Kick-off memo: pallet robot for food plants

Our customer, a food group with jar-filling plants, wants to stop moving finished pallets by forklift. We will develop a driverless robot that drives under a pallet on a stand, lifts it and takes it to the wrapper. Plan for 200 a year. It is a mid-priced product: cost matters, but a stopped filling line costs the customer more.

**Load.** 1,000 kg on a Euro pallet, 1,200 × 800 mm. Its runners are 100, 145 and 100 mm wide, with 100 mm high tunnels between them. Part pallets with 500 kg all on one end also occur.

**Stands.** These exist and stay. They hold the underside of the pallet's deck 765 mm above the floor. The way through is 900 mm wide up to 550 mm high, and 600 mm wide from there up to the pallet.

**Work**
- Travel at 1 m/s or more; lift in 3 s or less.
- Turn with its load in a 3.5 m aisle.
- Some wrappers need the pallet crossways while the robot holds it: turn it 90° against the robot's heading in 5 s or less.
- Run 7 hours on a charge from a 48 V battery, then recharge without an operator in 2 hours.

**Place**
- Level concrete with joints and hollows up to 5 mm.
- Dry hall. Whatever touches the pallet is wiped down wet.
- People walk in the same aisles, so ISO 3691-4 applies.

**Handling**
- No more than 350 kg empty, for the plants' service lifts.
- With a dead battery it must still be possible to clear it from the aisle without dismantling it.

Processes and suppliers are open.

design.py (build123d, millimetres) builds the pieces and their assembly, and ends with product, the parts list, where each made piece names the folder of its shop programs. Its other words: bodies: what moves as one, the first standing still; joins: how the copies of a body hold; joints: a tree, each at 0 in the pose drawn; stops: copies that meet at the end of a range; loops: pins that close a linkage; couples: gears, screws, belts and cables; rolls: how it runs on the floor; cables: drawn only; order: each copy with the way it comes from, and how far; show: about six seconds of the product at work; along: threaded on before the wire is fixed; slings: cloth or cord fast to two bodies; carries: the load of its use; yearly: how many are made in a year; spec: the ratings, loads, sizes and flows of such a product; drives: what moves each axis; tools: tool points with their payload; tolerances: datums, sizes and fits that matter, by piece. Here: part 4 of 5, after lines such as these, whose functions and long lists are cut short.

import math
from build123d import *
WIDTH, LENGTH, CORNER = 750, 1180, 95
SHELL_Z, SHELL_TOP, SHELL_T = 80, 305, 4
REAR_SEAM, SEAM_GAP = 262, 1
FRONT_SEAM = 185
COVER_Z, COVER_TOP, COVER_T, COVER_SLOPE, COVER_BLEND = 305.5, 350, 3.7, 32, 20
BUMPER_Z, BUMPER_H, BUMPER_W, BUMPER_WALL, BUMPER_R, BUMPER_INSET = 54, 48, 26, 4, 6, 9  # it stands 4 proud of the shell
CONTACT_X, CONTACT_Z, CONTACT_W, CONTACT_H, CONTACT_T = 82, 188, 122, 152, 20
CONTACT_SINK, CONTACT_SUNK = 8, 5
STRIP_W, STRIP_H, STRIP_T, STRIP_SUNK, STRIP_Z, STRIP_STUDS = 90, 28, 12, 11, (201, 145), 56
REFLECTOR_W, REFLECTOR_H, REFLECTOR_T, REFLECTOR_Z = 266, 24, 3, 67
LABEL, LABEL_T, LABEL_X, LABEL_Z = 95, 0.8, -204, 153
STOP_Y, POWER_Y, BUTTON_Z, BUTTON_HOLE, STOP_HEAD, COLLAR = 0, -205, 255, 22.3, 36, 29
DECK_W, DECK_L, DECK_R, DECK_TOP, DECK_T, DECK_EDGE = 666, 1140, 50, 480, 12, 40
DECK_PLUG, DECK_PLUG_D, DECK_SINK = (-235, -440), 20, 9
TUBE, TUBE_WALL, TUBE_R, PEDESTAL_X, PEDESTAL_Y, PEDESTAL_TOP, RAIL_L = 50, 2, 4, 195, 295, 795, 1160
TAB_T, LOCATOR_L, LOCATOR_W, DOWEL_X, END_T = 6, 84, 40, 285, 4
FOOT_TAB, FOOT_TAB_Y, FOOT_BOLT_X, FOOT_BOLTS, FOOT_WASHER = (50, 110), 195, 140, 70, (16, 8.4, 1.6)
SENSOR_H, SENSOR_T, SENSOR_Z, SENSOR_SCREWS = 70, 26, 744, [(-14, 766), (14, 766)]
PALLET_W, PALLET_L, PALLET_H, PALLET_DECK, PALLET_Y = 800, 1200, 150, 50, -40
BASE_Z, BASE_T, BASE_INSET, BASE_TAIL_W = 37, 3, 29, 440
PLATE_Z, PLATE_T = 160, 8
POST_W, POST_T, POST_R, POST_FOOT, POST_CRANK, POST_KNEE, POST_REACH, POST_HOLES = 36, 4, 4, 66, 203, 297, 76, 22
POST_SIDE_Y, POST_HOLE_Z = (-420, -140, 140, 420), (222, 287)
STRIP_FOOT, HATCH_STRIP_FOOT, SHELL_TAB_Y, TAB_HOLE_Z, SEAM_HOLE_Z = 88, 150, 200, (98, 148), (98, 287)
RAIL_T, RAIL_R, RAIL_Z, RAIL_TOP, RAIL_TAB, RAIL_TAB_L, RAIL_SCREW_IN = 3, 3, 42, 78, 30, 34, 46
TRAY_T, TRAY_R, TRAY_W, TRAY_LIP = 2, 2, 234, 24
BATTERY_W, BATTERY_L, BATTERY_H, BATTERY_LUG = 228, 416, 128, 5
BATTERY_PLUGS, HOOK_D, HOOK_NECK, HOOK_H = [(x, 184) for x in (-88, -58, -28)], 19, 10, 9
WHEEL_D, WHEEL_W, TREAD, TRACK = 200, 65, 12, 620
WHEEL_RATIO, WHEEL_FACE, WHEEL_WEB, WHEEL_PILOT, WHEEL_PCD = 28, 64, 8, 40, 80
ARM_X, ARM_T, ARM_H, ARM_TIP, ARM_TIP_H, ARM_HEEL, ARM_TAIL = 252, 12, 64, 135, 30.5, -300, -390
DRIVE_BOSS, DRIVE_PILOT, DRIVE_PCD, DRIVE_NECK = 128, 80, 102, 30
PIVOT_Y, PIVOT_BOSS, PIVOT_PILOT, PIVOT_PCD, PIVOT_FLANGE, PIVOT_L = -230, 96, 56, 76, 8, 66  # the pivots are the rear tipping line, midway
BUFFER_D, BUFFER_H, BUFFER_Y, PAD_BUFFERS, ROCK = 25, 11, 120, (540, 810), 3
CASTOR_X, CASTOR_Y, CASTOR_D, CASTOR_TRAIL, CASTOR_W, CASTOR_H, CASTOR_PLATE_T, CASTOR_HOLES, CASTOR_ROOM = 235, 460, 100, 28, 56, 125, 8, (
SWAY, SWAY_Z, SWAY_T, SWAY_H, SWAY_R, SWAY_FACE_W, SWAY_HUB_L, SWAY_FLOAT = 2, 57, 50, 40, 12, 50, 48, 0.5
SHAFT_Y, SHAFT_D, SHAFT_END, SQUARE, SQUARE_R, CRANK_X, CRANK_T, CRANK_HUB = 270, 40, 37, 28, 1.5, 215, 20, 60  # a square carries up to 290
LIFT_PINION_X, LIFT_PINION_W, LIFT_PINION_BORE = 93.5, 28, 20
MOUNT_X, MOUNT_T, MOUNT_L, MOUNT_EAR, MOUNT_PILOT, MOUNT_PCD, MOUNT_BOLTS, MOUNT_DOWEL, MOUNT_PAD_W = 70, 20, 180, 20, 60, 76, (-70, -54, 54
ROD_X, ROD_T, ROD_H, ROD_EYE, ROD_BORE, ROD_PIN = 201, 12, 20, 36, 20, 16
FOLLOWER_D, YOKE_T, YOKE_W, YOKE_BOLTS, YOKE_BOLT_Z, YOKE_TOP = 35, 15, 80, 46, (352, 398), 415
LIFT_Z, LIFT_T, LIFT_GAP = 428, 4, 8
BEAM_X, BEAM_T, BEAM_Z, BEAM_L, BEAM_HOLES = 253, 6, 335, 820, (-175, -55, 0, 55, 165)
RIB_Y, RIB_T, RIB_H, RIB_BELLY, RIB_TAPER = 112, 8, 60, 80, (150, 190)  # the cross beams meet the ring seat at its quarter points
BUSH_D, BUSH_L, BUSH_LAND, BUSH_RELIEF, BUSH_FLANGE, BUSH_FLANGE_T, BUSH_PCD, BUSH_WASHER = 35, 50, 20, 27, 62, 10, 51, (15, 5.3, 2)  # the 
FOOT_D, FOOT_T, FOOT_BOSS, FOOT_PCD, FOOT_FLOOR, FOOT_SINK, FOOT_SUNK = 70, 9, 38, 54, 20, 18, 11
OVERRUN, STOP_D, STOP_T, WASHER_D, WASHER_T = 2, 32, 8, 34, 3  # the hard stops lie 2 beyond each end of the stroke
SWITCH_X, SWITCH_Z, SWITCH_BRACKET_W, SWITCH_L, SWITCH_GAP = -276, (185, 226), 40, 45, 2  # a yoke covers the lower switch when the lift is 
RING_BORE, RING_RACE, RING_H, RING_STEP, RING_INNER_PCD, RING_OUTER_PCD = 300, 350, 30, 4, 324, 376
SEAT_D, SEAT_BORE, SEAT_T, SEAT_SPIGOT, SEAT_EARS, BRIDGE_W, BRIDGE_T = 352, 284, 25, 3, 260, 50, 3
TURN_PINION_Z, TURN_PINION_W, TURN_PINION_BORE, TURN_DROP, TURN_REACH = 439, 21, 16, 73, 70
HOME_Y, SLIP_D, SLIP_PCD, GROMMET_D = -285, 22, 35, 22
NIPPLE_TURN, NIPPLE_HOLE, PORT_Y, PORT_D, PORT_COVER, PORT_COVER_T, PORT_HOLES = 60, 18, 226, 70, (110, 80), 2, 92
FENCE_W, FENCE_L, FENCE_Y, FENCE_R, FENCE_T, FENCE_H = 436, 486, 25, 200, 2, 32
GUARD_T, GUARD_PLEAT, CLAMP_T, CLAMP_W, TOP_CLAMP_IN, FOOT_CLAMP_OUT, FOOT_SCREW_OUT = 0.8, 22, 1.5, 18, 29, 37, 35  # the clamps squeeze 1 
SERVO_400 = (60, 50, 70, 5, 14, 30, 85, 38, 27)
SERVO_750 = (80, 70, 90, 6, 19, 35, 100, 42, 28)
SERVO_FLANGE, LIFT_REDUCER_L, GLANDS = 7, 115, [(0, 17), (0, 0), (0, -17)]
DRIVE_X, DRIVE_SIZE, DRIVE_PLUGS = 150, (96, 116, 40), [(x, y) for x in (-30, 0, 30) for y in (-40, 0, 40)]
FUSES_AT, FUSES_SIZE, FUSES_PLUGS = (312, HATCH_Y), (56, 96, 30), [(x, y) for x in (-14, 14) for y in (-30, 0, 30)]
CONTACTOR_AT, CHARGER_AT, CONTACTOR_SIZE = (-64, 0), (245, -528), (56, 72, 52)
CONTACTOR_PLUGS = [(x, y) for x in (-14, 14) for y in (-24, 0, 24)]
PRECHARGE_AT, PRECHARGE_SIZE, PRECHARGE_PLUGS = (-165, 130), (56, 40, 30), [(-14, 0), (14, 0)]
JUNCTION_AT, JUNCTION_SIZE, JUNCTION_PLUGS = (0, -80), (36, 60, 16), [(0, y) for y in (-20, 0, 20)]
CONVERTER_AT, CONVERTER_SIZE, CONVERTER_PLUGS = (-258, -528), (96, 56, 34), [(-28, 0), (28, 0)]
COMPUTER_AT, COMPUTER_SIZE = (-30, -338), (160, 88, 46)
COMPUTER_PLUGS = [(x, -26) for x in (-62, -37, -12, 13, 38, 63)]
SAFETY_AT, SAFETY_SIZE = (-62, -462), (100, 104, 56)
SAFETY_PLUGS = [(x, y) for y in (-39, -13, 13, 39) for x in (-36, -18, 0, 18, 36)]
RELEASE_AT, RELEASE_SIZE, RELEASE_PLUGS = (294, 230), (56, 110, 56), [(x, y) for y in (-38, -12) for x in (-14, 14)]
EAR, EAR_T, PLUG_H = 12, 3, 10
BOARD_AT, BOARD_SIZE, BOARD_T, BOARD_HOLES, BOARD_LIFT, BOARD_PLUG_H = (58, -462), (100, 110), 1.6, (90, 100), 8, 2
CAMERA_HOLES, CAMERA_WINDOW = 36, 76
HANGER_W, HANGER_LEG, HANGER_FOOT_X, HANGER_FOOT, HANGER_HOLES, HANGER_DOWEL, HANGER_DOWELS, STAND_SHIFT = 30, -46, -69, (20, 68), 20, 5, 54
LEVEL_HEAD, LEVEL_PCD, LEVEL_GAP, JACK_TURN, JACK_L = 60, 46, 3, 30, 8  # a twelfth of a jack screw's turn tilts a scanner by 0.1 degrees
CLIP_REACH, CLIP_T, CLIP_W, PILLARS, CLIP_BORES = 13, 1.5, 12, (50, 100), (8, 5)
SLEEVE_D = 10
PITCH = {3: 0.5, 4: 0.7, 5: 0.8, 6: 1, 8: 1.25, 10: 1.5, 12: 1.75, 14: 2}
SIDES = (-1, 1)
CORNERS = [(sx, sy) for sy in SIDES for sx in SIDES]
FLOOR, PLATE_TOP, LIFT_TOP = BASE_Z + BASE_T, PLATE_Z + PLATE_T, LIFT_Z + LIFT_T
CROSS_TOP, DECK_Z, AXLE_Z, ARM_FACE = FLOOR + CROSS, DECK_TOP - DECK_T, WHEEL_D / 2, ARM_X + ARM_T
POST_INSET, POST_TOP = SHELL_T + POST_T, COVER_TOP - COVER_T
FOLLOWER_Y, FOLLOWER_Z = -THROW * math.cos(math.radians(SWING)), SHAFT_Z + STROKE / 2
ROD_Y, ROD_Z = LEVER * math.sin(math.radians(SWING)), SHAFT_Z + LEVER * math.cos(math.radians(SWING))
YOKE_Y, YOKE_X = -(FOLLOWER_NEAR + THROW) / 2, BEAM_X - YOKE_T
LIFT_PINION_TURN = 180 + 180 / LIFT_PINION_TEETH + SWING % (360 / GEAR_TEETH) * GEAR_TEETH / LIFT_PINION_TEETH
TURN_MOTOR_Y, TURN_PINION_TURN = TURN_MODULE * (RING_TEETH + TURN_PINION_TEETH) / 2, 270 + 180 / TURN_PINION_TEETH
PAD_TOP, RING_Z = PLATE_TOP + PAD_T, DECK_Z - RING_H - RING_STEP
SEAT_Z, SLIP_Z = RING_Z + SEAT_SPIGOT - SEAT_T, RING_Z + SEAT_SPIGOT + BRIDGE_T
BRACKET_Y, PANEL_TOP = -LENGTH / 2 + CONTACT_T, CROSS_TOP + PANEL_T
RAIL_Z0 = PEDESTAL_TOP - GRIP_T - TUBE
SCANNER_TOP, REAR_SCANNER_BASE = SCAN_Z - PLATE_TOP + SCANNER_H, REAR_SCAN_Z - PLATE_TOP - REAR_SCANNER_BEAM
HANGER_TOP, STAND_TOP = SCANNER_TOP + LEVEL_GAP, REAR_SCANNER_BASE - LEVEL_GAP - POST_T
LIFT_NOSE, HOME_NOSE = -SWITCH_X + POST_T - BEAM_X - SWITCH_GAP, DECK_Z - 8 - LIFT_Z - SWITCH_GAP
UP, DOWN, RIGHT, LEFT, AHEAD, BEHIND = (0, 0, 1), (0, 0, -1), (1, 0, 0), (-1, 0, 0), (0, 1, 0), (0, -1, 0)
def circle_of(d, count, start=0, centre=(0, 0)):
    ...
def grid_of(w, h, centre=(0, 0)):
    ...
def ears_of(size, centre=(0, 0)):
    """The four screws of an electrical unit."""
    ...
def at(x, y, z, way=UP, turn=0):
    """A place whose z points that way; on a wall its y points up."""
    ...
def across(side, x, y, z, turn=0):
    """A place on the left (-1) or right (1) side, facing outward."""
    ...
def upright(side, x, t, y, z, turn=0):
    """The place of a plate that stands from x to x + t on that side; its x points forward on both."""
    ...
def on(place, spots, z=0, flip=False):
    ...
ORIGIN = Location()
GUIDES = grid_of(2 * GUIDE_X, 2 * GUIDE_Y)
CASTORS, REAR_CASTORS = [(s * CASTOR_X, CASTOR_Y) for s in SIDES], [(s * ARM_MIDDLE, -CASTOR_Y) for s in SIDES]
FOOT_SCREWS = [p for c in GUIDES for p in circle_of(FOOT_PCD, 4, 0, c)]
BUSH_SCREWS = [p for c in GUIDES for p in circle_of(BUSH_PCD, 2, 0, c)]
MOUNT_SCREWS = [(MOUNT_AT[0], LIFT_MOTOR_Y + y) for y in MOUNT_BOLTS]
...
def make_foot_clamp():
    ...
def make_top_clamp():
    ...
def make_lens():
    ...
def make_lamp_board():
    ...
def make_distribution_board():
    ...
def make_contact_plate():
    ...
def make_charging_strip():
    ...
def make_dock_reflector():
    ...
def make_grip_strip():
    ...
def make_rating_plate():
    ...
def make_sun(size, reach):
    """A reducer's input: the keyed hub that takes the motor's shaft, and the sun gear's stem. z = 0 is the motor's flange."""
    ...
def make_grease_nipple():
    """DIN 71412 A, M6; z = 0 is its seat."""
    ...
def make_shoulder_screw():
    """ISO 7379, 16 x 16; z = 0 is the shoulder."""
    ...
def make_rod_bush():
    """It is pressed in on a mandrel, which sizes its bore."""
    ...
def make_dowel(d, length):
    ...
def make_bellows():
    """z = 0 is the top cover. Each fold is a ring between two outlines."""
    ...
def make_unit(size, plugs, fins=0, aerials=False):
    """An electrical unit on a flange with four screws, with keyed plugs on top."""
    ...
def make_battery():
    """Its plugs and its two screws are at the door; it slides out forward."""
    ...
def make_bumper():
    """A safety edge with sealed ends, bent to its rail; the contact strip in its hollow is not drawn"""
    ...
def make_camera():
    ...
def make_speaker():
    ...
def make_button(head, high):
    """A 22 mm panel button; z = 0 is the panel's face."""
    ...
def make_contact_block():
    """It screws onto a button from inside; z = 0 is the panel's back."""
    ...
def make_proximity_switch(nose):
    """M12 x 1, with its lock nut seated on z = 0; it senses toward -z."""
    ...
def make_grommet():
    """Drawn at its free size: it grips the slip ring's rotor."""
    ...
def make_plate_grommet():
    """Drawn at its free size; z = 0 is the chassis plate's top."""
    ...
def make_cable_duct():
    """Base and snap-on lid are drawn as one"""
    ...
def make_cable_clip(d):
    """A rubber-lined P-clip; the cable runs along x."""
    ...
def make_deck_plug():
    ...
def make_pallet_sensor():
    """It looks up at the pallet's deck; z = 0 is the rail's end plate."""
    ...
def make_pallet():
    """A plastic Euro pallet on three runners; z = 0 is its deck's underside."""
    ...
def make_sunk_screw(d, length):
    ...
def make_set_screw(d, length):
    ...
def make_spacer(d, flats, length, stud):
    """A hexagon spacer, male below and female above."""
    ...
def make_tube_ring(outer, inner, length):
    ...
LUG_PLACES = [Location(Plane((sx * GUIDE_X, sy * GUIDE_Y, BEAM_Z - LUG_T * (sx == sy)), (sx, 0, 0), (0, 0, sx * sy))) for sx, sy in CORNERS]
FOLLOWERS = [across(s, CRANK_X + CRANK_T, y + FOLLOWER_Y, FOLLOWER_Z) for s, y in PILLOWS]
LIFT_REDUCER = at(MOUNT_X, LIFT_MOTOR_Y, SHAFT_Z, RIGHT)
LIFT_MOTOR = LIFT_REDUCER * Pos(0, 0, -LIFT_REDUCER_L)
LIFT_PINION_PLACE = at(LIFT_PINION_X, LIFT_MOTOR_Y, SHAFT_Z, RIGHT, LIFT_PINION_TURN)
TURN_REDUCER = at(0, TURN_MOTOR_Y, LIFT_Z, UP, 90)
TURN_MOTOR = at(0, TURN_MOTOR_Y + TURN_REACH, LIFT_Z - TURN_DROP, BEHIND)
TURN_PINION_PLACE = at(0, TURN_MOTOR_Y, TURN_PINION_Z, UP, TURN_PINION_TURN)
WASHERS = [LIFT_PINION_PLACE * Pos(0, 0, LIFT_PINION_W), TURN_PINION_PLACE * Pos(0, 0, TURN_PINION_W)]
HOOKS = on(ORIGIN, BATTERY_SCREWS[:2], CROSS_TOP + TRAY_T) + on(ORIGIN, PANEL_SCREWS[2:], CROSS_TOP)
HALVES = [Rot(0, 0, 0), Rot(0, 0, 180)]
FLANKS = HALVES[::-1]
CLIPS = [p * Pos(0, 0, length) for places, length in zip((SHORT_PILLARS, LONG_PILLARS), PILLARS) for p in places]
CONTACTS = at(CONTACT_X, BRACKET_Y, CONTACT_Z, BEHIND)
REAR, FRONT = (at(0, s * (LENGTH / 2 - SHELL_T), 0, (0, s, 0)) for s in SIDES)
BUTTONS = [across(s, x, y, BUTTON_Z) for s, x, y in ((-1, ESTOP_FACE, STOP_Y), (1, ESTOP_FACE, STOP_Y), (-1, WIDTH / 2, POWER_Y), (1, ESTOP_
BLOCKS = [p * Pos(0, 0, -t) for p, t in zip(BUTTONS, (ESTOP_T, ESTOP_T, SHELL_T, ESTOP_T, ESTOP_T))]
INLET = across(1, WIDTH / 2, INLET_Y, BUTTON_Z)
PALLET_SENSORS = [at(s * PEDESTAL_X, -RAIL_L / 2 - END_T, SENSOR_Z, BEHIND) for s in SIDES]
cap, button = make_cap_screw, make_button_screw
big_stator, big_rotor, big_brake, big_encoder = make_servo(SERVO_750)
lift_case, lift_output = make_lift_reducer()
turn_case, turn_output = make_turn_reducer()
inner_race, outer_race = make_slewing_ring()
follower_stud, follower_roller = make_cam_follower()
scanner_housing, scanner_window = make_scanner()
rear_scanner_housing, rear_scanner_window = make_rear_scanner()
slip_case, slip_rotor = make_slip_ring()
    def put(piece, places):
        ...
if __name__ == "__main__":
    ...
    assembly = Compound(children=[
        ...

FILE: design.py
        *put(make_rod_bush(), [at(ROD_X, s * SHAFT_Y + ROD_Y, ROD_Z, RIGHT) for s in SIDES]),  # Rod bush
        *put(make_shoulder_screw(), [at(CRANK_X, s * SHAFT_Y + ROD_Y, ROD_Z, LEFT) for s in SIDES]),  # Rod pin
        *put(follower_stud, FOLLOWERS),  # Follower stud
        *put(follower_roller, FOLLOWERS),  # Follower roller
        LIFT_REDUCER * make_motor_mount(),  # Motor mount-1
        *put(cap(8, 35), on(ORIGIN, MOUNT_SCREWS, PAD_TOP + MOUNT_EAR)),  # Mount screw
        LIFT_REDUCER * lift_case,  # Lift reducer case-1
        LIFT_REDUCER * Rot(0, 0, LIFT_PINION_TURN) * lift_output,  # Lift reducer carrier-1
        LIFT_MOTOR * make_sun(SERVO_750, LIFT_REDUCER_L - 40),  # Lift reducer sun-1
        *put(cap(6, 25), on(LIFT_REDUCER, MOUNT_HOLES, MOUNT_T - MOUNT_SUNK)),  # Lift reducer screw
        LIFT_MOTOR * big_stator,  # Lift motor stator-1
        LIFT_MOTOR * big_rotor,  # Lift motor rotor-1
        LIFT_MOTOR * big_brake,  # Lift motor brake-1
        LIFT_MOTOR * big_encoder,  # Lift motor encoder-1
        *put(cap(6, 16), on(LIFT_MOTOR, circle_of(SERVO_750[2], 4, 45), -SERVO_FLANGE, True)),  # Lift motor screw
        LIFT_PINION_PLACE * make_lift_pinion(),  # Lift pinion-1
        *put(make_end_washer(), WASHERS),  # End washer
        *put(button(6, 12), [p * Pos(0, 0, WASHER_T) for p in WASHERS]),  # End screw
        *put(make_guide_foot(), on(ORIGIN, GUIDES, PLATE_TOP)),  # Guide foot
        *put(make_guide_post(), on(ORIGIN, GUIDES, PLATE_TOP + FOOT_FLOOR)),  # Guide post
        *put(cap(10, 25), on(ORIGIN, GUIDES, PLATE_TOP + FOOT_SUNK, True)),  # Post screw
        *put(make_stop_washer(), on(ORIGIN, GUIDES, BEAM_Z + OVERRUN)),  # Stop washer
        *put(cap(10, 25), on(ORIGIN, GUIDES, BEAM_Z + OVERRUN + STOP_T)),  # Stop screw
        *put(cap(6, 16), on(ORIGIN, FOOT_SCREWS, PLATE_TOP + FOOT_T)),  # Foot screw

        Pos(0, 0, LIFT_Z) * make_lift_plate(),  # Lift plate-1
        *put(make_side_beam(), [upright(s, BEAM_X, BEAM_T, 0, BEAM_Z) for s in SIDES]),  # Side beam
        *put(make_cross_beam(), [at(0, s * RIB_Y + RIB_T / 2, LIFT_Z, BEHIND) for s in SIDES]),  # Cross beam
        Pos(0, 0, SEAT_Z) * make_ring_seat(),  # Ring seat-1
        *put(make_gear_guard(), [Pos(0, FENCE_Y, LIFT_TOP) * h for h in HALVES]),  # Gear guard
        *put(make_guide_lug(), LUG_PLACES),  # Guide lug
        *put(make_guide_bush(), on(ORIGIN, GUIDES, BEAM_Z - BUSH_L)),  # Guide bush
        *put(make_tube_ring(*BUSH_WASHER), on(ORIGIN, BUSH_SCREWS, BEAM_Z)),  # Bush washer
        *put(cap(5, 20), on(ORIGIN, BUSH_SCREWS, BEAM_Z + BUSH_WASHER[2])),  # Bush screw
        *put(make_yoke(), [upright(s, YOKE_X, YOKE_T, y + YOKE_Y, FOLLOWER_Z) for s, y in PILLOWS]),  # Yoke
        *put(cap(10, 20), [across(s, BEAM_X + BEAM_T, y + YOKE_Y + a, FOLLOWER_Z + b) for s, y in PILLOWS for a, b in YOKE_HOLES]),  # Yoke screw
        *put(make_dowel(10, 20), [across(s, BEAM_X + BEAM_T - 20, y + YOKE_Y + a, FOLLOWER_Z + b) for s, y in PILLOWS for a, b in YOKE_DOWELS]),  # Yoke dowel
        Pos(0, 0, RING_Z) * inner_race,  # Slewing ring inner race-1
        Pos(0, 0, RING_Z) * outer_race,  # Slewing ring gear-1
        *put(cap(8, 35), on(ORIGIN, RING_SCREWS, SEAT_Z, True)),  # Ring screw
        *put(make_grease_nipple(), on(ORIGIN, NIPPLES, DECK_Z)),  # Grease nipple
        TURN_REDUCER * turn_case,  # Turn reducer case-1
        at(0, TURN_MOTOR_Y, LIFT_Z, UP, TURN_PINION_TURN) * turn_output,  # Turn reducer carrier-1
        TURN_MOTOR * make_sun(SERVO_400, TURN_REACH - 11.5),  # Turn reducer sun-1
        *put(button(5, 12), on(TURN_REDUCER, circle_of(SERVO_400[2], 4, 45), LIFT_T)),  # Turn reducer screw
        TURN_PINION_PLACE * make_turn_pinion(),  # Turn pinion-1
        Pos(0, 0, SLIP_Z - BRIDGE_T) * make_slip_ring_bridge(),  # Slip ring bridge-1
        *put(cap(8, 20), on(ORIGIN, BRIDGE_SCREWS, SLIP_Z)),  # Bridge screw
        Pos(0, 0, SLIP_Z) * slip_case,  # Slip ring case-1
        Pos(0, 0, SLIP_Z) * slip_rotor,  # Slip ring rotor-1
        *put(button(4, 8), on(ORIGIN, circle_of(SLIP_PCD, 3), SLIP_Z + 2.5)),  # Slip ring screw
        at(0, HOME_Y, LIFT_Z, DOWN) * make_proximity_switch(HOME_NOSE),  # Home switch-1

        Pos(0, 0, DECK_Z) * make_deck_plate(),  # Deck plate-1
        *put(make_deck_rim(), [Pos(0, 0, (DECK_Z + DECK_TOP - DECK_EDGE) / 2) * h for h in HALVES]),  # Deck rim
        *put(make_sunk_screw(8, 25), on(ORIGIN, circle_of(RING_OUTER_PCD, 12, 15), DECK_TOP - 0.04)),  # Deck screw
        at(0, HOME_Y, DECK_Z, DOWN) * cap(8, 10),  # Home target-1
        Pos(0, 0, DECK_TOP) * make_grommet(),  # Deck grommet-1
        Pos(*DECK_PLUG, DECK_TOP) * make_deck_plug(),  # Deck plug-1
        Pos(0, PORT_Y, DECK_TOP) * make_port_cover(),  # Port cover-1
        *put(button(4, 10), on(ORIGIN, PORT_SCREWS, DECK_TOP + PORT_COVER_T)),  # Port screw
        *put(make_dowel(10, 20), on(ORIGIN, DOWELS, DECK_Z)),  # Dowel
        Pos(*JUNCTION_AT, DECK_TOP) * make_unit(JUNCTION_SIZE, JUNCTION_PLUGS),  # Junction box-1
        *put(cap(4, 12), on(ORIGIN, ears_of(JUNCTION_SIZE, JUNCTION_AT), DECK_TOP + EAR_T)),  # Junction screw
        *put(make_pedestal_sill(), [Pos(0, s * PEDESTAL_Y, DECK_TOP + TUBE / 2) for s in SIDES]),  # Pedestal sill
        *put(make_pedestal_leg(), [Location(Plane((x, y, (DECK_TOP + RAIL_Z0) / 2), UP, (-x, 0, 0))) for x, y in grid_of(2 * PEDESTAL_X, 2 * PEDESTAL_Y)]),  # Pedestal leg
        *put(make_pedestal_tie(), [Location(Plane((s * PEDESTAL_X, 0, DECK_TOP + TUBE / 2), AHEAD, (s, 0, 0))) for s in SIDES]),  # Pedestal tie
        *put(make_pedestal_rail(), [at(s * PEDESTAL_X, 0, RAIL_Z0 + TUBE / 2, UP, 90) for s in SIDES]),  # Pedestal rail
        *put(make_rail_end(), [at(sx * PEDESTAL_X, sy * RAIL_L / 2, RAIL_Z0 + TUBE / 2, (0, sy, 0)) for sx, sy in CORNERS]),  # Rail end
        *put(make_foot_tab(), [at(sx * (PEDESTAL_X - TUBE / 2), sy * FOOT_TAB_Y, DECK_TOP, UP, 90 + sx * 90) for sx, sy in CORNERS]),  # Foot tab
        *put(make_locating_tab(), [at(s * (PEDESTAL_X + TUBE / 2), -s * LOCATOR_Y, DECK_TOP, UP, 90 - s * 90) for s in SIDES]),  # Locating tab
        *put(make_tube_ring(*FOOT_WASHER), on(ORIGIN, PEDESTAL_SCREWS, DECK_TOP + TAB_T)),  # Pedestal washer
        *put(cap(8, 20), on(ORIGIN, PEDESTAL_SCREWS, DECK_TOP + TAB_T + FOOT_WASHER[2])),  # Pedestal screw
        *put(make_grip_strip(), [Pos(s * PEDESTAL_X, 0, RAIL_Z0 + TUBE) for s in SIDES]),  # Grip strip
        *put(make_pallet_sensor(), PALLET_SENSORS),  # Pallet sensor
        *put(cap(4, 25), [q for p in PALLET_SENSORS for q in on(p, [(x, z - SENSOR_Z) for x, z in SENSOR_SCREWS], SENSOR_T - 5)]),  # Sensor screw
        Pos(0, PALLET_Y, PEDESTAL_TOP) * make_pallet(),  # Pallet-1

        Pos(0, BATTERY_Y, CROSS_TOP + TRAY_T) * make_battery(),  # Battery-1
        *put(make_battery_hook(), HOOKS),  # Battery hook
        *put(cap(5, 16), [p * Pos(0, 0, HOOK_H) for p in HOOKS]),  # Hook screw
        *put(cap(5, 12), on(ORIGIN, BATTERY_SCREWS[2:], CROSS_TOP + TRAY_T + BATTERY_LUG)),  # Battery screw
        Pos(0, 0, CROSS_TOP) * make_electronics_panel(),  # Electronics panel-1
        *put(button(5, 10), on(ORIGIN, PANEL_SCREWS[:2], PANEL_TOP)),  # Electronics panel screw
        *put(make_unit(DRIVE_SIZE, DRIVE_PLUGS, 10), on(ORIGIN, DRIVES_AT, PLATE_TOP)),  # Servo drive
        Pos(*FUSES_AT, PLATE_TOP) * make_unit(FUSES_SIZE, FUSES_PLUGS),  # Fuse block-1
        *put(make_unit(CONTACTOR_SIZE, CONTACTOR_PLUGS), on(ORIGIN, [CONTACTOR_AT, CHARGER_AT], PLATE_TOP)),  # Contactor
        Pos(*CONVERTER_AT, PLATE_TOP) * make_unit(CONVERTER_SIZE, CONVERTER_PLUGS, 5),  # Converter-1
        Pos(*RELEASE_AT, PLATE_TOP) * make_unit(RELEASE_SIZE, RELEASE_PLUGS),  # Brake release unit-1
        Pos(*PRECHARGE_AT, PLATE_TOP) * make_unit(PRECHARGE_SIZE, PRECHARGE_PLUGS),  # Precharge relay-1
        *put(cap(4, 10), on(ORIGIN, PLATE_UNIT_SCREWS, PLATE_TOP + EAR_T)),  # Unit screw
        Pos(*COMPUTER_AT, PANEL_TOP) * make_unit(COMPUTER_SIZE, COMPUTER_PLUGS, 8, True),  # Computer-1
        Pos(*SAFETY_AT, PANEL_TOP) * make_unit(SAFETY_SIZE, SAFETY_PLUGS),  # Safety controller-1

        *put(cap(4, 8), on(ORIGIN, PANEL_UNIT_SCREWS, PANEL_TOP + EAR_T)),  # Panel unit screw
        *put(make_spacer(3, 5.5, BOARD_LIFT, 5), on(ORIGIN, BOARD_POSTS, PANEL_TOP)),  # Board spacer
        Pos(*BOARD_AT, PANEL_TOP + BOARD_LIFT) * make_distribution_board(),  # Distribution board-1
        *put(cap(3, 6), on(ORIGIN, BOARD_POSTS, PANEL_TOP + BOARD_LIFT + BOARD_T)),  # Board screw
        Pos(0, 0, PLATE_Z) * make_camera(),  # Floor camera-1
        *put(cap(5, 16), on(ORIGIN, grid_of(CAMERA_HOLES, CAMERA_HOLES), PLATE_TOP)),  # Camera screw
        *put(make_scanner_hanger(), SCANNERS),  # Scanner hanger
        REAR_SCANNER * make_scanner_stand(),  # Scanner stand-1
        *put(make_dowel(HANGER_DOWEL, 12), on(ORIGIN, HANGER_PINS, PLATE_Z)),  # Hanger dowel
        *put(button(6, 10), on(ORIGIN, HANGER_SCREWS, PLATE_TOP + POST_T)),  # Hanger screw
        *put(scanner_housing, SCANNERS),  # Scanner housing
        *put(scanner_window, SCANNERS),  # Scanner window
        REAR_SCANNER * rear_scanner_housing,  # Rear scanner housing-1
        REAR_SCANNER * rear_scanner_window,  # Rear scanner window-1
        *put(button(5, 14), [q for p in SCANNERS for q in on(p, PULL_SCREWS, HANGER_TOP + POST_T)] + on(REAR_SCANNER, PULL_SCREWS, STAND_TOP, True)),  # Scanner screw
        *put(make_set_screw(5, JACK_L), [q for p in SCANNERS for q in on(p, JACK_SCREWS, SCANNER_TOP + JACK_L)] + on(REAR_SCANNER, JACK_SCREWS, REAR_SCANNER_BASE - JACK_L, True)),  # Jack screw
        *put(make_spacer(6, 10, PILLARS[0], 8), SHORT_PILLARS),  # Short pillar
        *put(make_spacer(6, 10, PILLARS[1], 8), LONG_PILLARS),  # Long pillar
        *put(make_cable_clip(CLIP_BORES[0]), CLIPS[:1]),  # Large clip
        *put(make_cable_clip(CLIP_BORES[1]), CLIPS[1:]),  # Small clip
        *put(button(6, 10), [p * Pos(0, 0, CLIP_T) for p in CLIPS]),  # Clip screw
        *put(make_cable_duct(), on(ORIGIN, DUCTS, PLATE_TOP)),  # Cable duct
        *put(make_plate_grommet(), on(ORIGIN, LEAD_HOLES, PLATE_TOP)),  # Plate grommet
        Pos(SWITCH_X, SWITCH_Y, PLATE_TOP) * make_switch_bracket(),  # Switch bracket-1
        *put(cap(5, 10), on(Pos(SWITCH_X, SWITCH_Y), SWITCH_FEET, PLATE_TOP + POST_T)),  # Bracket screw
        *put(make_proximity_switch(LIFT_NOSE), [at(SWITCH_X - POST_T, SWITCH_Y, z, LEFT) for z in SWITCH_Z]),  # Lift switch
        CONTACTS * make_contact_plate(),  # Contact plate-1
        *put(make_charging_strip(), on(CONTACTS, [(0, z - CONTACT_Z) for z in STRIP_Z], CONTACT_T - STRIP_SUNK)),  # Charging strip
        *put(make_tube_ring(SLEEVE_D, 5.3, CONTACT_T - STRIP_SUNK), on(CONTACTS, STRIP_SCREWS[1::2])),  # Contact sleeve
        *put(make_tube_ring(14, 5.3, 1), on(CONTACTS, STRIP_SCREWS[1::2], 0, True)),  # Cable lug
        *put(make_tube_ring(10, 5.3, 1), on(CONTACTS, STRIP_SCREWS[::2], 0, True)),  # Strip washer
        *put(cap(5, 16), on(CONTACTS, STRIP_SCREWS, -1, True)),  # Strip screw
        *put(cap(4, 20), on(CONTACTS, CONTACT_SCREWS, CONTACT_T - CONTACT_SUNK)),  # Contact plate screw

        *put(make_wheel_bar(), FLANKS),  # Wheel bar
        *put(button(6, 8), on(ORIGIN, BAR_SCREWS, BASE_Z, True)),  # Bar screw
        *put(make_bumper_rail(), HALVES),  # Bumper rail
        *put(button(6, 10), on(ORIGIN, RAIL_SCREWS, BASE_Z - RAIL_T, True)),  # Rail screw
        *put(make_bumper(), [Pos(0, 0, BUMPER_Z) * h for h in HALVES]),  # Bumper
        at(CONTACT_X, BUMPER_INSET - (LENGTH + BUMPER_W) / 2, REFLECTOR_Z, BEHIND) * make_dock_reflector(),  # Dock reflector-1
        make_left_shell(),  # Left shell-1
        make_right_shell(),  # Right shell-1
        REAR * make_rear_panel(),  # Rear panel-1
        FRONT * make_battery_door(),  # Battery door-1
        *put(button(4, 8), shell_screws(-1) + shell_screws(1)),  # Shell screw
        HATCH * Pos(0, 0, -SHELL_T) * make_fuse_hatch(),  # Fuse hatch-1
        *put(button(4, 8), on(HATCH, HATCH_SCREWS + HATCH_FRAME_SCREWS)),  # Hatch screw
        *put(button(4, 8), on(REAR, panel_screws(REAR_SEAM, SEAM_HOLE_Z), SHELL_T) + on(FRONT, panel_screws(FRONT_SEAM, POST_HOLE_Z + TAB_HOLE_Z), SHELL_T)),  # Panel screw
        REAR * Pos(LABEL_X, LABEL_Z, SHELL_T) * make_rating_plate(),  # Rating plate-1
        SPEAKER * Pos(0, 0, -SHELL_T) * make_speaker(),  # Speaker-1
        *put(button(4, 10), on(SPEAKER, SPEAKER_SCREWS)),  # Speaker screw
        *put(make_button(STOP_HEAD, 25), BUTTONS[:2]),  # Stop button
        BUTTONS[2] * make_button(COLLAR, 14),  # Power button-1
        BUTTONS[3] * make_button(COLLAR, 12),  # Reset button-1
        BUTTONS[4] * make_button(COLLAR, 16),  # Release switch-1
        INLET * make_button(COLLAR, 10),  # Charge inlet-1
        INLET * Pos(0, 0, -SHELL_T - 6) * make_tube_ring(COLLAR, 22, 6),  # Inlet nut-1
        *put(make_contact_block(), BLOCKS),  # Contact block
        Pos(0, 0, COVER_Z) * make_top_cover(),  # Top cover-1
        *put(make_lens(), on(ORIGIN, LAMPS, COVER_TOP)),  # Lens
        *put(make_lamp_board(), on(ORIGIN, LAMPS, POST_TOP - BOARD_T)),  # Lamp board
        *put(cap(3, 12), [q for p in LAMPS for q in on(Pos(*p), LAMP_SCREWS, POST_TOP - BOARD_T, True)]),  # Lamp screw
        Pos(0, 0, COVER_TOP) * make_bellows(),  # Bellows-1
        *put(make_tube_ring(9, 4.3, GUARD_T), on(ORIGIN, COVER_SCREWS, COVER_TOP)),  # Clamp washer
        Pos(0, 0, COVER_TOP + GUARD_T) * make_foot_clamp(),  # Foot clamp-1
        *put(button(4, 10), on(ORIGIN, COVER_SCREWS, COVER_TOP + GUARD_T + CLAMP_T)),  # Cover screw
        Pos(0, 0, LIFT_TOP + GUARD_T) * make_top_clamp(),  # Top clamp-1
        *put(button(4, 8), on(ORIGIN, GUARD_SCREWS, LIFT_TOP + GUARD_T + CLAMP_T)),  # Bellows screw
    ])


# ======== Product
def each(name, count, which=0):
    """The names of a set of copies: the first count of them, or a later set of that size."""
    return [f"{name}-{which * count + k + 1}" for k in range(count)]


def one(which, *names):
    return [f"{name}-{which + 1}" for name in names]


def step(copies, way=UP, travel=400):
    return {"put": [copies] if isinstance(copies, str) else list(copies), "from": [round(v, 4) for v in way], "travel": travel}


def first(*copies):
    return {"put": list(copies)}


def group(name, *steps):
    return {"group": name, "steps": list(steps)}


def made(name, material, finish, **more):
    return {"folder": name.lower().replace(" ", "_"), "material": material, "finish": finish, **more}


def unit(name, finish, grams, material="steel", **more):
    return {"bought": name, "finish": finish, "material": material, "grams": grams, **more}


def thread(place, d, depth, male=False, pitch=None):
    """A thread that starts at a place and runs down its z."""
    ends = [[round(v, 3) for v in p.position] for p in (place, place * Pos(0, 0, -depth))]
    return {"male": male, "d": d, "pitch": pitch or PITCH[d], "from": ends[0], "to": ends[1]}


def threads(places, d, depth):
    return [thread(p, d, depth) for p in places]


def motor_threads(place, size):
    return threads(on(place, circle_of(size[2], 4, 45)), size[3], 12)


S235, S355, ALLOY, INOX, ALU, SHEET_ALU = "mild steel S235", "structural steel S355", "alloy steel 42CrMo4", "stainless steel 304", "aluminium 6061-T6", "aluminium 5052-H32"
FRAME, ZINC, BLACKENED, WHITE, BLACK = "dark grey paint", "zinc steel", "blackened steel", "#f4f2ef plastic", "#17181c plastic"
MADE = {
    **{name: (S235, FRAME) for name in ("Base plate", "Bulkhead", "Rear bulkhead", "Web", "Castor rib", "Cross tube", "Battery tray", "Chassis plate", "Bearing pad", "Mount pad")},
    **{name: (S235, FRAME) for name in ("Pivot block", "Cover post", "Shell tab", "Seam strip", "Hatch strip", "Stop bracket", "Bracket cleat", "Contact bracket")},
    **{name: (S355, "#3b5f8f paint") for name in ("Lift plate", "Side beam", "Cross beam", "Ring seat", "Guide lug")},
    "Gear guard": (S235, "#3b5f8f paint"),
    **{name: (S355, ZINC) for name in ("Rocker arm", "Castor pad", "Coupling rod", "Pin washer", "Wheel bar")},
    **{name: ("steel C45", BLACKENED) for name in ("Pivot hub", "Pivot pin", "Guide foot", "Crank", "Bell crank")},
    "Battery hook": ("free-cutting steel 11SMnPb30", ZINC), "Slip ring bridge": (S235, ZINC), "Wheel guard": (S235, "black paint"),
    **{name: (ALLOY, BLACKENED) for name in ("Lift gear", "Lift pinion", "Turn pinion", "Yoke")},
    **{name: (INOX, "stainless steel") for name in ("Pedestal sill", "Pedestal leg", "Pedestal tie", "Pedestal rail", "Rail end", "Foot tab", "Locating tab")},
    **{name: ("ABS", WHITE) for name in ("Left shell", "Right shell", "Rear panel", "Battery door", "Fuse hatch")},
    **{name: (S235, "black paint") for name in ("Bumper rail", "Foot clamp", "Top clamp")},
    "Deck plate": (SHEET_ALU, "#26272b paint"), "Port cover": (SHEET_ALU, "#26272b paint"), "Deck rim": ("rubber EPDM", "#26272b rubber"),
    **{name: ("FR4", "green plastic") for name in ("Lamp board", "Distribution board")},
    "Lift shaft": (ALLOY, "steel"), "Guide post": ("hardened shaft steel", "steel"), "Guide bush": ("phosphor bronze", "bronze"),
    "Wheel hub": (ALU, "aluminium"),
    "Tyre": ("rubber NBR", "#b9722a rubber"),
    "Motor mount": (S235, BLACKENED), "End washer": (S235, ZINC), "Switch bracket": (S235, ZINC), "Scanner hanger": (S235, ZINC), "Scanner stand": (S235, ZINC),
    "Stop washer": (S355, ZINC), "Grip strip": ("rubber NBR", "black rubber"),
    "Electronics panel": (SHEET_ALU, "aluminium"), "Contact plate": ("acetal (POM)", "#efe6dc plastic"), "Charging strip": ("copper", "copper"),
    "Dock reflector": ("acrylic", "#d9d8d4 plastic"), "Rating plate": (INOX, "stainless steel"), "Top cover": ("ABS", BLACK), "Lens": ("acrylic", "#1f35f5 plastic"),
    "Castor beam": (S355, ZINC), "Beam pad": (S355, ZINC), "Beam cheek": (S355, FRAME), "Beam pin": ("steel C45", BLACKENED),
}
# Screws into metal are set with medium thread-locker, as are the follower studs, the rod's pins and the set screws; those of covers and lenses go in dry.
# The scanners are levelled to 0.1 degrees on the standing robot, before its shells go on; tightening the pull screws locks the jack screws.
STANDARD = {
    "Hub screw": "ISO4762 M8x20", "Pin flange screw": "ISO4762 M8x20", "Pin screw": "ISO4762 M10x25", "Rear castor screw": "ISO4762 M10x20", "Guard screw": "ISO7380 M5x10", "Cleat screw": "ISO4762 M6x10",
    "Pad dowel": "ISO2338 6x20", "Yoke dowel": "ISO2338 10x20", "Bridge screw": "ISO4762 M8x20", "Junction screw": "ISO4762 M4x12", "Wheel reducer screw": "ISO4762 M8x20",
    "Motor screw": "ISO4762 M5x16", "Wheel screw": "ISO4762 M6x16", "Castor screw": "ISO4762 M10x20", "Ring set screw": "ISO4026 M8x8",
    "Pillow washer": "ISO7089 M14", "Pillow screw": "ISO4762 M14x35", "Crank set screw": "ISO4026 M6x12", "Gear set screw": "ISO4026 M8x10",
    "Mount screw": "ISO4762 M8x35", "Lift reducer screw": "ISO4762 M6x25", "Lift motor screw": "ISO4762 M6x16", "End screw": "ISO7380 M6x12",
    "Foot screw": "ISO4762 M6x16", "Bush screw": "ISO4762 M5x20", "Yoke screw": "ISO4762 M10x20", "Ring screw": "ISO4762 M8x35",
    "Turn reducer screw": "ISO7380 M5x12", "Slip ring screw": "ISO7380 M4x8", "Deck screw": "ISO10642 M8x25", "Home target": "ISO4762 M8x10",
    "Dowel": "ISO2338 10x20", "Pedestal washer": "ISO7089 M8", "Pedestal screw": "ISO4762 M8x20", "Sensor screw": "ISO4762 M4x25", "Battery screw": "ISO4762 M5x12",
    "Clinch nut": "CLINCH M6", "Hook screw": "ISO4762 M5x16", "Post screw": "ISO4762 M10x25", "Stop screw": "ISO4762 M10x25", "Clip screw": "ISO7380 M6x10",
    "Electronics panel screw": "ISO7380 M5x10", "Unit screw": "ISO4762 M4x10", "Panel unit screw": "ISO4762 M4x8", "Board screw": "ISO4762 M3x6",
    "Camera screw": "ISO4762 M5x16", "Hanger screw": "ISO7380 M6x10", "Scanner screw": "ISO7380 M5x14", "Bracket screw": "ISO4762 M5x10",
    "Hanger dowel": "ISO2338 5x12", "Jack screw": "ISO4026 M5x8", "Bar screw": "ISO7380 M6x8", "Hatch screw": "ISO7380 M4x8", "Port screw": "ISO7380 M4x10", "Beam set screw": "ISO4026 M6x12",
    "Strip screw": "ISO4762 M5x16", "Strip washer": "ISO7089 M5", "Contact plate screw": "ISO4762 M4x20", "Rail screw": "ISO7380 M6x10", "Shell screw": "ISO7380 M4x8",
    "Panel screw": "ISO7380 M4x8", "Speaker screw": "ISO7380 M4x10", "Lamp screw": "ISO4762 M3x12", "Clamp washer": "ISO7089 M4", "Cover screw": "ISO7380 M4x10", "Bellows screw": "ISO7380 M4x8",
}
MOTOR_400 = "servo motor 48 V 400 W 3000 rpm, 60 mm flange, with spring brake and absolute sine-cosine safety encoder"
MOTOR_750 = "servo motor 48 V 750 W 3000 rpm, 80 mm flange, with spring brake and absolute encoder"
WHEEL_GEARBOX, LIFT_GEARBOX, TURN_GEARBOX = "in-wheel planetary reducer 28:1, 800 kg radial, IP54", "planetary reducer 90 mm, 80:1, 120 Nm, 5 kN radial", "right-angle planetary reducer 62 mm, 25:1, 40 Nm"
CASTOR, SLEWING, PILLOW = "low twin-wheel swivel castor 100 mm, 500 kg, plate 105 x 80", "sealed four-point slewing ring, module 3, 136 hardened teeth", "pillow block bearing UCP208, with a dowel hole"
COMPACT_SCANNER = "compact safety laser scanner 24 V 4 W, 270 degrees, 3 m field"
FOLLOWER, SCANNER, SLIP_RING = "needle cam follower 35 mm, hardened, short M16x1.5 stud", "safety laser scanner 24 V 4 W, 275 degrees", "capsule slip ring 22 mm, 6 ways, 2 A, with stem"
STUD = [thread(ORIGIN, 6, 8, True)]
BARREL = [thread(ORIGIN, 22, 18, True, 1.5)]
BOUGHT = {
    "Pivot bush": unit("flanged sintered bronze bush 30 x 36 x 28", "bronze", 65, "sintered bronze"),
    "Beam bush": unit("flanged sintered bronze bush 20 x 26 x 20", "bronze", 35, "sintered bronze"),
    "Bump buffer": unit("rubber buffer 25 x 11 with M6 stud", "black rubber", 12, "rubber", threads=STUD),
    "Wheel reducer case": unit(WHEEL_GEARBOX, "steel", 3200, threads=motor_threads(at(0, 0, -DRIVE_NECK, DOWN), SERVO_400) + threads(on(ORIGIN, circle_of(DRIVE_PCD, 6), 0, True), 8, 12)),
    "Wheel reducer carrier": unit(WHEEL_GEARBOX, "steel", 1700, threads=threads(on(ORIGIN, circle_of(WHEEL_PCD, 8), WHEEL_FACE), 6, 11)),
    "Wheel reducer sun": unit(WHEEL_GEARBOX, "steel", 120),
    "Motor stator": unit(MOTOR_400, "black paint", 950, "aluminium"), "Motor rotor": unit(MOTOR_400, "steel", 520),
    "Motor brake": unit(MOTOR_400, "steel", 450), "Motor encoder": unit(MOTOR_400, "black plastic", 110, "PA6"), "Wheel encoder": unit(MOTOR_400, "black plastic", 110, "PA6"),
    "Castor plate": unit(CASTOR, ZINC, 950), "Castor fork": unit(CASTOR, ZINC, 750), "Castor wheels": unit(CASTOR, "grey plastic", 800, "PA6"),
    "Rear castor plate": unit(CASTOR, ZINC, 950), "Rear castor fork": unit(CASTOR, ZINC, 750), "Rear castor wheels": unit(CASTOR, "grey plastic", 800, "PA6"),
    "Bush washer": unit("thick washer DIN 7349 M5", ZINC, 2.5),
    "Pillow block": unit(PILLOW, "#2f6b4a paint", 1600, "cast iron"),
    "Pillow block ring": unit(PILLOW, "steel", 380, threads=[thread(at(26.5, 0, 24, RIGHT), 8, 6.5)]),
    "Gear key": unit("parallel key DIN 6885 A 12 x 8 x 40", "steel", 28),
    "Stop pin": unit("hardened dowel pin DIN 6325 16 m6 x 36", "steel", 56),
    "Rod bush": unit("flanged sintered bronze bush 16 x 20 x 16, faced to 15.6", "bronze", 14, "sintered bronze"),
    "Rod pin": unit("shoulder screw ISO 7379 16 x 16, M12, hardened and ground", BLACKENED, 75, threads=[thread(ORIGIN, 12, 18, True)]),
    "Follower stud": unit(FOLLOWER, "steel", 80, threads=[thread(ORIGIN, 16, 19, True, 1.5)]), "Follower roller": unit(FOLLOWER, "steel", 80),
    "Lift reducer case": unit(LIFT_GEARBOX, "steel", 2500, threads=motor_threads(at(0, 0, -LIFT_REDUCER_L, DOWN), SERVO_750) + threads(on(ORIGIN, MOUNT_HOLES), 6, 14)),
    "Lift reducer carrier": unit(LIFT_GEARBOX, "steel", 1200, threads=[thread(Pos(0, 0, LIFT_PINION_X - MOUNT_X + LIFT_PINION_W - 1), 6, 14)]),
    "Lift reducer sun": unit(LIFT_GEARBOX, "steel", 170),
    "Lift motor stator": unit(MOTOR_750, "black paint", 1800, "aluminium"), "Lift motor rotor": unit(MOTOR_750, "steel", 1050),
    "Lift motor brake": unit(MOTOR_750, "steel", 800), "Lift motor encoder": unit(MOTOR_750, "black plastic", 150, "PA6"),
    "Slewing ring inner race": unit(SLEWING, "steel", 5800, threads=threads(on(ORIGIN, RING_SCREWS, 0, True), 8, 18)),
    "Slewing ring gear": unit(SLEWING, "steel", 7600, threads=threads(on(ORIGIN, circle_of(RING_OUTER_PCD, 12, 15), RING_STEP + RING_H), 8, 18) + threads(on(ORIGIN, NIPPLES, RING_STEP + RING_H), 6, 8)),
    "Grease nipple": unit("grease nipple DIN 71412 A M6", ZINC, 3, threads=[thread(ORIGIN, 6, 5.5, True)]),
    "Turn reducer case": unit(TURN_GEARBOX, "aluminium", 1300, "aluminium", threads=motor_threads(at(TURN_REACH, 0, -TURN_DROP, RIGHT), SERVO_400) + threads(on(ORIGIN, circle_of(SERVO_400[2], 4, 45)), 5, 10)),
    "Turn reducer carrier": unit(TURN_GEARBOX, "steel", 620, threads=[thread(Pos(0, 0, TURN_PINION_Z - LIFT_Z + TURN_PINION_W - 1), 6, 14)]),
    "Turn reducer sun": unit(TURN_GEARBOX, "steel", 110),
    "Slip ring case": unit(SLIP_RING, "black plastic", 25, "PA6"), "Slip ring rotor": unit(SLIP_RING, "black plastic", 15, "PA6"),
    "Home switch": unit("inductive safety proximity switch M12x1, 24 V, two test-pulsed outputs, 4 mm range, non-flush", "steel", 30, "brass", threads=[thread(ORIGIN, 12, HOME_NOSE, True, 1)]),
    "Lift switch": unit("inductive proximity switch M12x1, 24 V, 4 mm range", "steel", 30, "brass", threads=[thread(ORIGIN, 12, LIFT_NOSE, True, 1)]),
    "Deck grommet": unit("rubber grommet 12 x 22", "black rubber", 4, "rubber"), "Plate grommet": unit("rubber grommet 20 x 28", "black rubber", 5, "rubber"),
    "Cable duct": unit("self-adhesive PVC trunking 35 x 16 with lid, cut to 170", "light grey plastic", 24, "PVC"),
    "Junction box": unit("sensor junction box, three M8 sockets", "black plastic", 50, "PBT"),
    "Deck plug": unit("nickel-plated blanking plug M20x1.5, flat head", "chrome", 55, "brass", threads=[thread(ORIGIN, DECK_PLUG_D, 10, True, 1.5)]),
    "Pallet sensor": unit("photoelectric pallet sensor 24 V 1 W, M8 socket", "#303236 plastic", 110, "PBT"),
    "Pallet": unit("plastic Euro pallet 1200 x 800 x 150", "#d3211c plastic", 14000, "HDPE", prop=True),
    "Battery": unit("LiFePO4 battery pack 48 V 40 Ah, 80 A, with internal fuse, BMS protection board, thermistor, CAN and on/off input", "#24508f paint", 21000),
    "Servo drive": unit("dual servo drive 48 V, 2 x 25 A, 60 A peak, with 24 V logic supply, SS1 and STO, brake outputs, sine-cosine encoder loop-through and CAN", "black paint", 750, "aluminium"),
    "Fuse block": unit("fused distribution block 48 V: 50 A main, 60 A dock, 20 A inlet, 10 A logic, with the fuses on its outer side", "dark grey plastic", 300, "PA6"),
    "Contactor": unit("two-pole DC contactor 48 V 100 A, 24 V coil, mirror contact", "light grey plastic", 450, "PA6"),
    "Precharge relay": unit("two-pole precharge relay 48 V with 22 ohm 25 W resistor, 24 V coil", "light grey plastic", 140, "PA6"),
    "Converter": unit("isolated DC/DC converter 48 V to 24 V, 120 W", "aluminium", 320, "aluminium"),
    "Brake release unit": unit("brake release unit 24 V, two fused 1 A outputs, with its own trickle-charged 24 V 2 Ah NiMH standby battery and thermistor", "grey plastic", 750, "ABS"),
    "Bumper": unit("safety edge 26 x 48, EPDM, with contact strip, 8k2 end resistor, sealed ends and lead", "black rubber", 1200, "rubber"),
    "Computer": unit("fanless navigation computer 24 V 25 W with inertial sensor, CAN, audio amplifier, Wi-Fi and two aerials", "dark grey paint", 950, "aluminium"),
    "Safety controller": unit("dual-channel safety controller 24 V 6 W with speed and direction monitor for three encoders, two 8k2 edge inputs and a safe brake output", "yellow plastic", 420, "PC"),
    "Board spacer": unit("hexagon spacer M3 x 8, male and female", "brass", 2, "brass", threads=[thread(ORIGIN, 3, 5, True), thread(Pos(0, 0, BOARD_LIFT), 3, 6)]),
    "Floor camera": unit("floor code camera 24 V 4 W with ring light", "black paint", 220, "aluminium", threads=threads(on(ORIGIN, grid_of(CAMERA_HOLES, CAMERA_HOLES)), 5, 10)),
    "Scanner housing": unit(SCANNER, "yellow paint", 520, "aluminium", threads=threads(on(ORIGIN, PULL_SCREWS, SCANNER_TOP), 5, 10)),
    "Scanner window": unit(SCANNER, "#2a1d1d plastic", 150, "PC"),
    "Rear scanner housing": unit(COMPACT_SCANNER, "black paint", 220, "aluminium", threads=threads(on(ORIGIN, PULL_SCREWS, REAR_SCANNER_BASE, True), 5, 10)),
    "Rear scanner window": unit(COMPACT_SCANNER, BLACK, 40, "PC"),
    "Cable lug": unit("ring cable lug M5, 10 mm2", "tin", 1, "copper"), "Contact sleeve": unit("copper spacer 10 x 5.3 x 9", "copper", 5, "copper"),
    **{name: unit(f"hexagon spacer M6 x {length}, male and female", ZINC, round(0.66 * length), threads=[*STUD, thread(Pos(0, 0, length), 6, 12)]) for name, length in zip(("Short pillar", "Long pillar"), PILLARS)},
    **{name: unit(f"rubber-lined P-clip {d} mm", ZINC, 5) for name, d in zip(("Large clip", "Small clip"), CLIP_BORES)},
    "Speaker": unit("loudspeaker 8 ohm 5 W with tapped flange", "black plastic", 90, "ABS", threads=threads(on(ORIGIN, SPEAKER_SCREWS), 4, 6)),
    "Stop button": unit("emergency stop button 22 mm, latching", "red plastic", 30, "PA6", threads=BARREL),
    "Power button": unit("power push button 22 mm", "white plastic", 20, "PA6", threads=BARREL),
    "Reset button": unit("reset push button 22 mm", "blue plastic", 20, "PA6", threads=BARREL),
    "Release switch": unit("key switch 22 mm", "chrome", 45, "zinc", threads=BARREL),
    "Charge inlet": unit("two-pole panel socket 22 mm, 60 V 25 A, touch-proof, with cap", "black plastic", 30, "PA6", threads=BARREL),
    "Inlet nut": unit("ring nut M22x1.5", "black plastic", 3, "PA6", threads=[thread(Pos(0, 0, 6), 22, 6, False, 1.5)]),
    "Contact block": unit("two-pole contact block with M22 ring nut, 24 V 3 A", "dark grey plastic", 30, "PA6", threads=[thread(ORIGIN, 22, 16, False, 1.5)]),
    "Bellows": unit("pleated lift-table bellows, 1 mm coated fabric", "#0e0f16 plastic", 450, "fabric"),
}

HANDS = ("left", "right")
MOTOR_PARTS = ("Motor stator", "Motor brake")
PEDESTAL = [*each("Pedestal sill", 2), *each("Pedestal leg", 4), *each("Pedestal tie", 2), *each("Pedestal rail", 2), *each("Rail end", 4), *each("Foot tab", 4), *each("Locating tab", 2)]
bodies = {"chassis": ["Base plate-1", "Chassis plate-1"]}
joints, joins, couples, stops, order = [], [], [], [], []


def hinge(name, parent, body, copies, point, axis, **more):
    bodies[body] = copies
    joints.append({"name": name, "type": "hinge", "on": parent, "moves": body, "at": list(point), "axis": list(axis), **more})


def join(kind, these, those):
    """Joins two lists pair by pair, or all of the first to one copy."""
    these = [these] if isinstance(these, str) else these
    joins.extend([a, b, kind] for a, b in zip(these, [those] * len(these) if isinstance(those, str) else those))


# ---- Chassis
bulkheads = ["Rear bulkhead-1", "Bulkhead-1"]
join("weld", bulkheads + each("Web", 2) + each("Cross tube", 4) + each("Pivot block", 2) + each("Beam cheek", 2), "Base plate-1")
join("weld", each("Web", 2) * 2, sorted(bulkheads * 2))
join("weld", each("Web", 2) * 2, sorted(each("Beam cheek", 2) * 2))
join("weld", each("Pivot block", 2), "Rear bulkhead-1")
join("weld", each("Castor rib", 2) + each("Bracket cleat", 2), each("Web", 2) * 2)
join("weld", each("Cross tube", 2, 1), "Battery tray-1")
join("weld", bulkheads + each("Web", 2) + each("Pivot block", 2) + each("Castor rib", 2) + each("Bracket cleat", 2), "Chassis plate-1")
join("weld", each("Bearing pad", 4) + ["Mount pad-1"] + each("Cover post", 12) + each("Shell tab", 4) + each("Seam strip", 2) + each("Hatch strip", 2) + each("Stop bracket", 2), "Chassis plate-1")
join("press", each("Clinch nut", 12), "Base plate-1")
join("press", each("Plate grommet", 4) + each("Hanger dowel", 6), "Chassis plate-1")
join("glue", each("Cable duct", 6), "Chassis plate-1")
order += [first("Base plate-1"), step(each("Clinch nut", 12), UP, 20), step(bulkheads + each("Beam cheek", 2)), step(each("Web", 2)), step(each("Cross tube", 4)), step(each("Pivot block", 2) + each("Castor rib", 2)), step("Battery tray-1"), step("Chassis plate-1")]
order += [step(each("Bearing pad", 4) + ["Mount pad-1"]), step(each("Cover post", 12) + each("Shell tab", 4) + each("Seam strip", 2) + each("Hatch strip", 2) + each("Stop bracket", 2)), step(each("Bracket cleat", 2), BEHIND, 60)]
order += [step(each("Pad dowel", 6) + each("Hanger dowel", 6))]
order += [{"put": [copy], "path": [[0, 0, -12], [s * 200, 0, 0]]} for copy, s in zip(each("Bump buffer", 6), SIDES * 3)]
order += [step(each("Cable duct", 6) + each("Plate grommet", 4)), step(["Short pillar-1", *each("Long pillar", 2)]), step(["Large clip-1", *each("Small clip", 2)]), step(each("Clip screw", 3))]

# ---- Castor beam
swaying = ["Castor beam-1", *each("Beam pad", 2), *each("Beam bush", 2), *each("Castor plate", 2), *each("Castor screw", 8)]
hinge("castor beam", "chassis", "castor beam", swaying, (0, CASTOR_Y, SWAY_Z), AHEAD, range=[-SWAY, SWAY])
stops += [{"joint": "castor beam", "at": -s * SWAY, "between": [pad, buffer]} for s, pad, buffer in zip(SIDES, each("Beam pad", 2), each("Bump buffer", 2, 2))]
join("weld", each("Beam pad", 2), "Castor beam-1")
join("press", each("Beam bush", 2), "Castor beam-1")
order += [group("castor beam", first("Castor beam-1"), step("Beam pad-1", LEFT, 60), step("Beam pad-2", RIGHT, 60), step("Beam bush-1", BEHIND, 40), step("Beam bush-2", AHEAD, 40)),
          step("@castor beam", DOWN, 200), step("Beam pin-1", AHEAD, 200), step(each("Beam set screw", 2), DOWN, 40)]

# ---- Bogies, wheels and castors
for k, (s, hand) in enumerate(zip(SIDES, HANDS)):
    out, inward, bushes = (s, 0, 0), (-s, 0, 0), each("Pivot bush", 2, k)
    arm, pad, hub, tyre, wheel, case, carrier, sun = one(k, "Rocker arm", "Castor pad", "Pivot hub", "Tyre", "Wheel hub", "Wheel reducer case", "Wheel reducer carrier", "Wheel reducer sun")
    swinging = [arm, pad, hub, case, *bushes, *one(k, "Rear castor plate", "Wheel encoder", *MOTOR_PARTS), *each("Hub screw", 4, k), *each("Wheel reducer screw", 6, k), *each("Motor screw", 4, k), *each("Rear castor screw", 4, k)]
    hinge(f"{hand} rocker", "chassis", f"{hand} rocker", swinging, (s * (ARM_X + PIVOT_L / 2), PIVOT_Y, AXLE_Z), RIGHT, range=[-ROCK, ROCK])
    hinge(f"{hand} wheel", f"{hand} rocker", f"{hand} wheel", [wheel, tyre, carrier, *each("Wheel screw", 8, k)], (s * TRACK / 2, 0, AXLE_Z), LEFT)
    hinge(f"{hand} rotor", f"{hand} rocker", f"{hand} rotor", [sun, *one(k, "Motor rotor")], (s * (ARM_FACE - DRIVE_NECK), 0, AXLE_Z), LEFT)
    for end, parent, name, (x, y) in (("rear", f"{hand} rocker", "Rear castor", REAR_CASTORS[k]), ("front", "castor beam", "Castor", CASTORS[k])):
        hinge(f"{end} {hand} swivel", parent, f"{end} {hand} fork", one(k, f"{name} fork"), (x, y, CASTOR_D + 12), UP)
        hinge(f"{end} {hand} castor", f"{end} {hand} fork", f"{end} {hand} castor", one(k, f"{name} wheels"), (x, y - CASTOR_TRAIL, CASTOR_D / 2), LEFT)
    couples.append({"follows": f"{hand} rotor", "drive": f"{hand} wheel", "ratio": WHEEL_RATIO, "between": [sun, carrier], "unit": True})
    stops += [{"joint": f"{hand} rocker", "at": ROCK, "between": [arm, *one(k, "Bump buffer")]}, {"joint": f"{hand} rocker", "at": -ROCK, "between": [pad, *one(k + 2, "Bump buffer")]}]
    join("weld", pad, arm)
    join("press", bushes, hub)
    join("overmould", tyre, wheel)
    order += [
        group(f"{hand} wheel", first(wheel), {"put": [tyre], "in_place": "poured"}),
        group(f"{hand} pivot", first(hub), step(bushes[0], inward, 40), step(bushes[1], out, 40)),
        group(f"{hand} drive", first(arm), step(pad, BEHIND, 80), step(f"@{hand} pivot", out, 80), step(each("Hub screw", 4, k), out, 80),
              step([case, carrier, sun], out, 80), step(each("Wheel reducer screw", 6, k), inward, 60), step(one(k, "Motor rotor", "Wheel encoder", *MOTOR_PARTS), inward, 80), step(each("Motor screw", 4, k), inward, 170),
              step(f"@{hand} wheel", out, 90), step(each("Wheel screw", 8, k), out, 40)),
        step(one(k, "Pivot pin"), out, 180), step(each("Pin flange screw", 4, k), out, 160),
        step(f"@{hand} drive", out, 320), step(one(k, "Pin washer"), out, 80), step(one(k, "Pin screw"), out, 80), step(one(k, "Wheel guard"), out, 60),
        step(one(k, "Rear castor plate", "Rear castor fork", "Rear castor wheels"), DOWN, 200), step(one(k, "Castor plate", "Castor fork", "Castor wheels"), DOWN, 200)]
order += [step(each("Guard screw", 4)), step(each("Rear castor screw", 8) + each("Castor screw", 8), DOWN, 200)]

# ---- Electrics: the drives are reached by the side shells, the fuses by their hatch
order += [
    step("Floor camera-1", DOWN, 200), step(each("Camera screw", 4)),
    step([*each("Servo drive", 2), "Fuse block-1"]), step([*each("Contactor", 2), "Converter-1", "Brake release unit-1", "Precharge relay-1"]), step(each("Unit screw", 32)),
    step(each("Battery hook", 4)), step(each("Hook screw", 4))]
for k, hand in enumerate(HANDS):
    order += [group(f"{hand} scanner", first(*one(k, "Scanner hanger")), step(each("Jack screw", 3, k), UP, 30), step(one(k, "Scanner housing", "Scanner window"), DOWN, 100), step(each("Scanner screw", 3, k), UP, 30)),
              {"put": [f"@{hand} scanner"], "path": [[0, 0, 30], [SIDES[k] * 160, 160, 0]]}, step(each("Hanger screw", 2, k), UP, 90)]
order += [group("rear scanner", first("Scanner stand-1"), step(each("Jack screw", 3, 2), DOWN, 30), step(one(0, "Rear scanner housing", "Rear scanner window"), UP, 30), step(each("Scanner screw", 3, 2), DOWN, 30)),
          step("@rear scanner"), step(each("Hanger screw", 2, 2))]
order += [group("switches", first("Switch bracket-1"), step(each("Lift switch", 2), LEFT, 50)), step("@switches"), step(each("Bracket screw", 2))]

# ---- Lift
order += [group("lift gear", first("Lift gear-1"), step(each("Stop pin", 2), RIGHT, 40))]
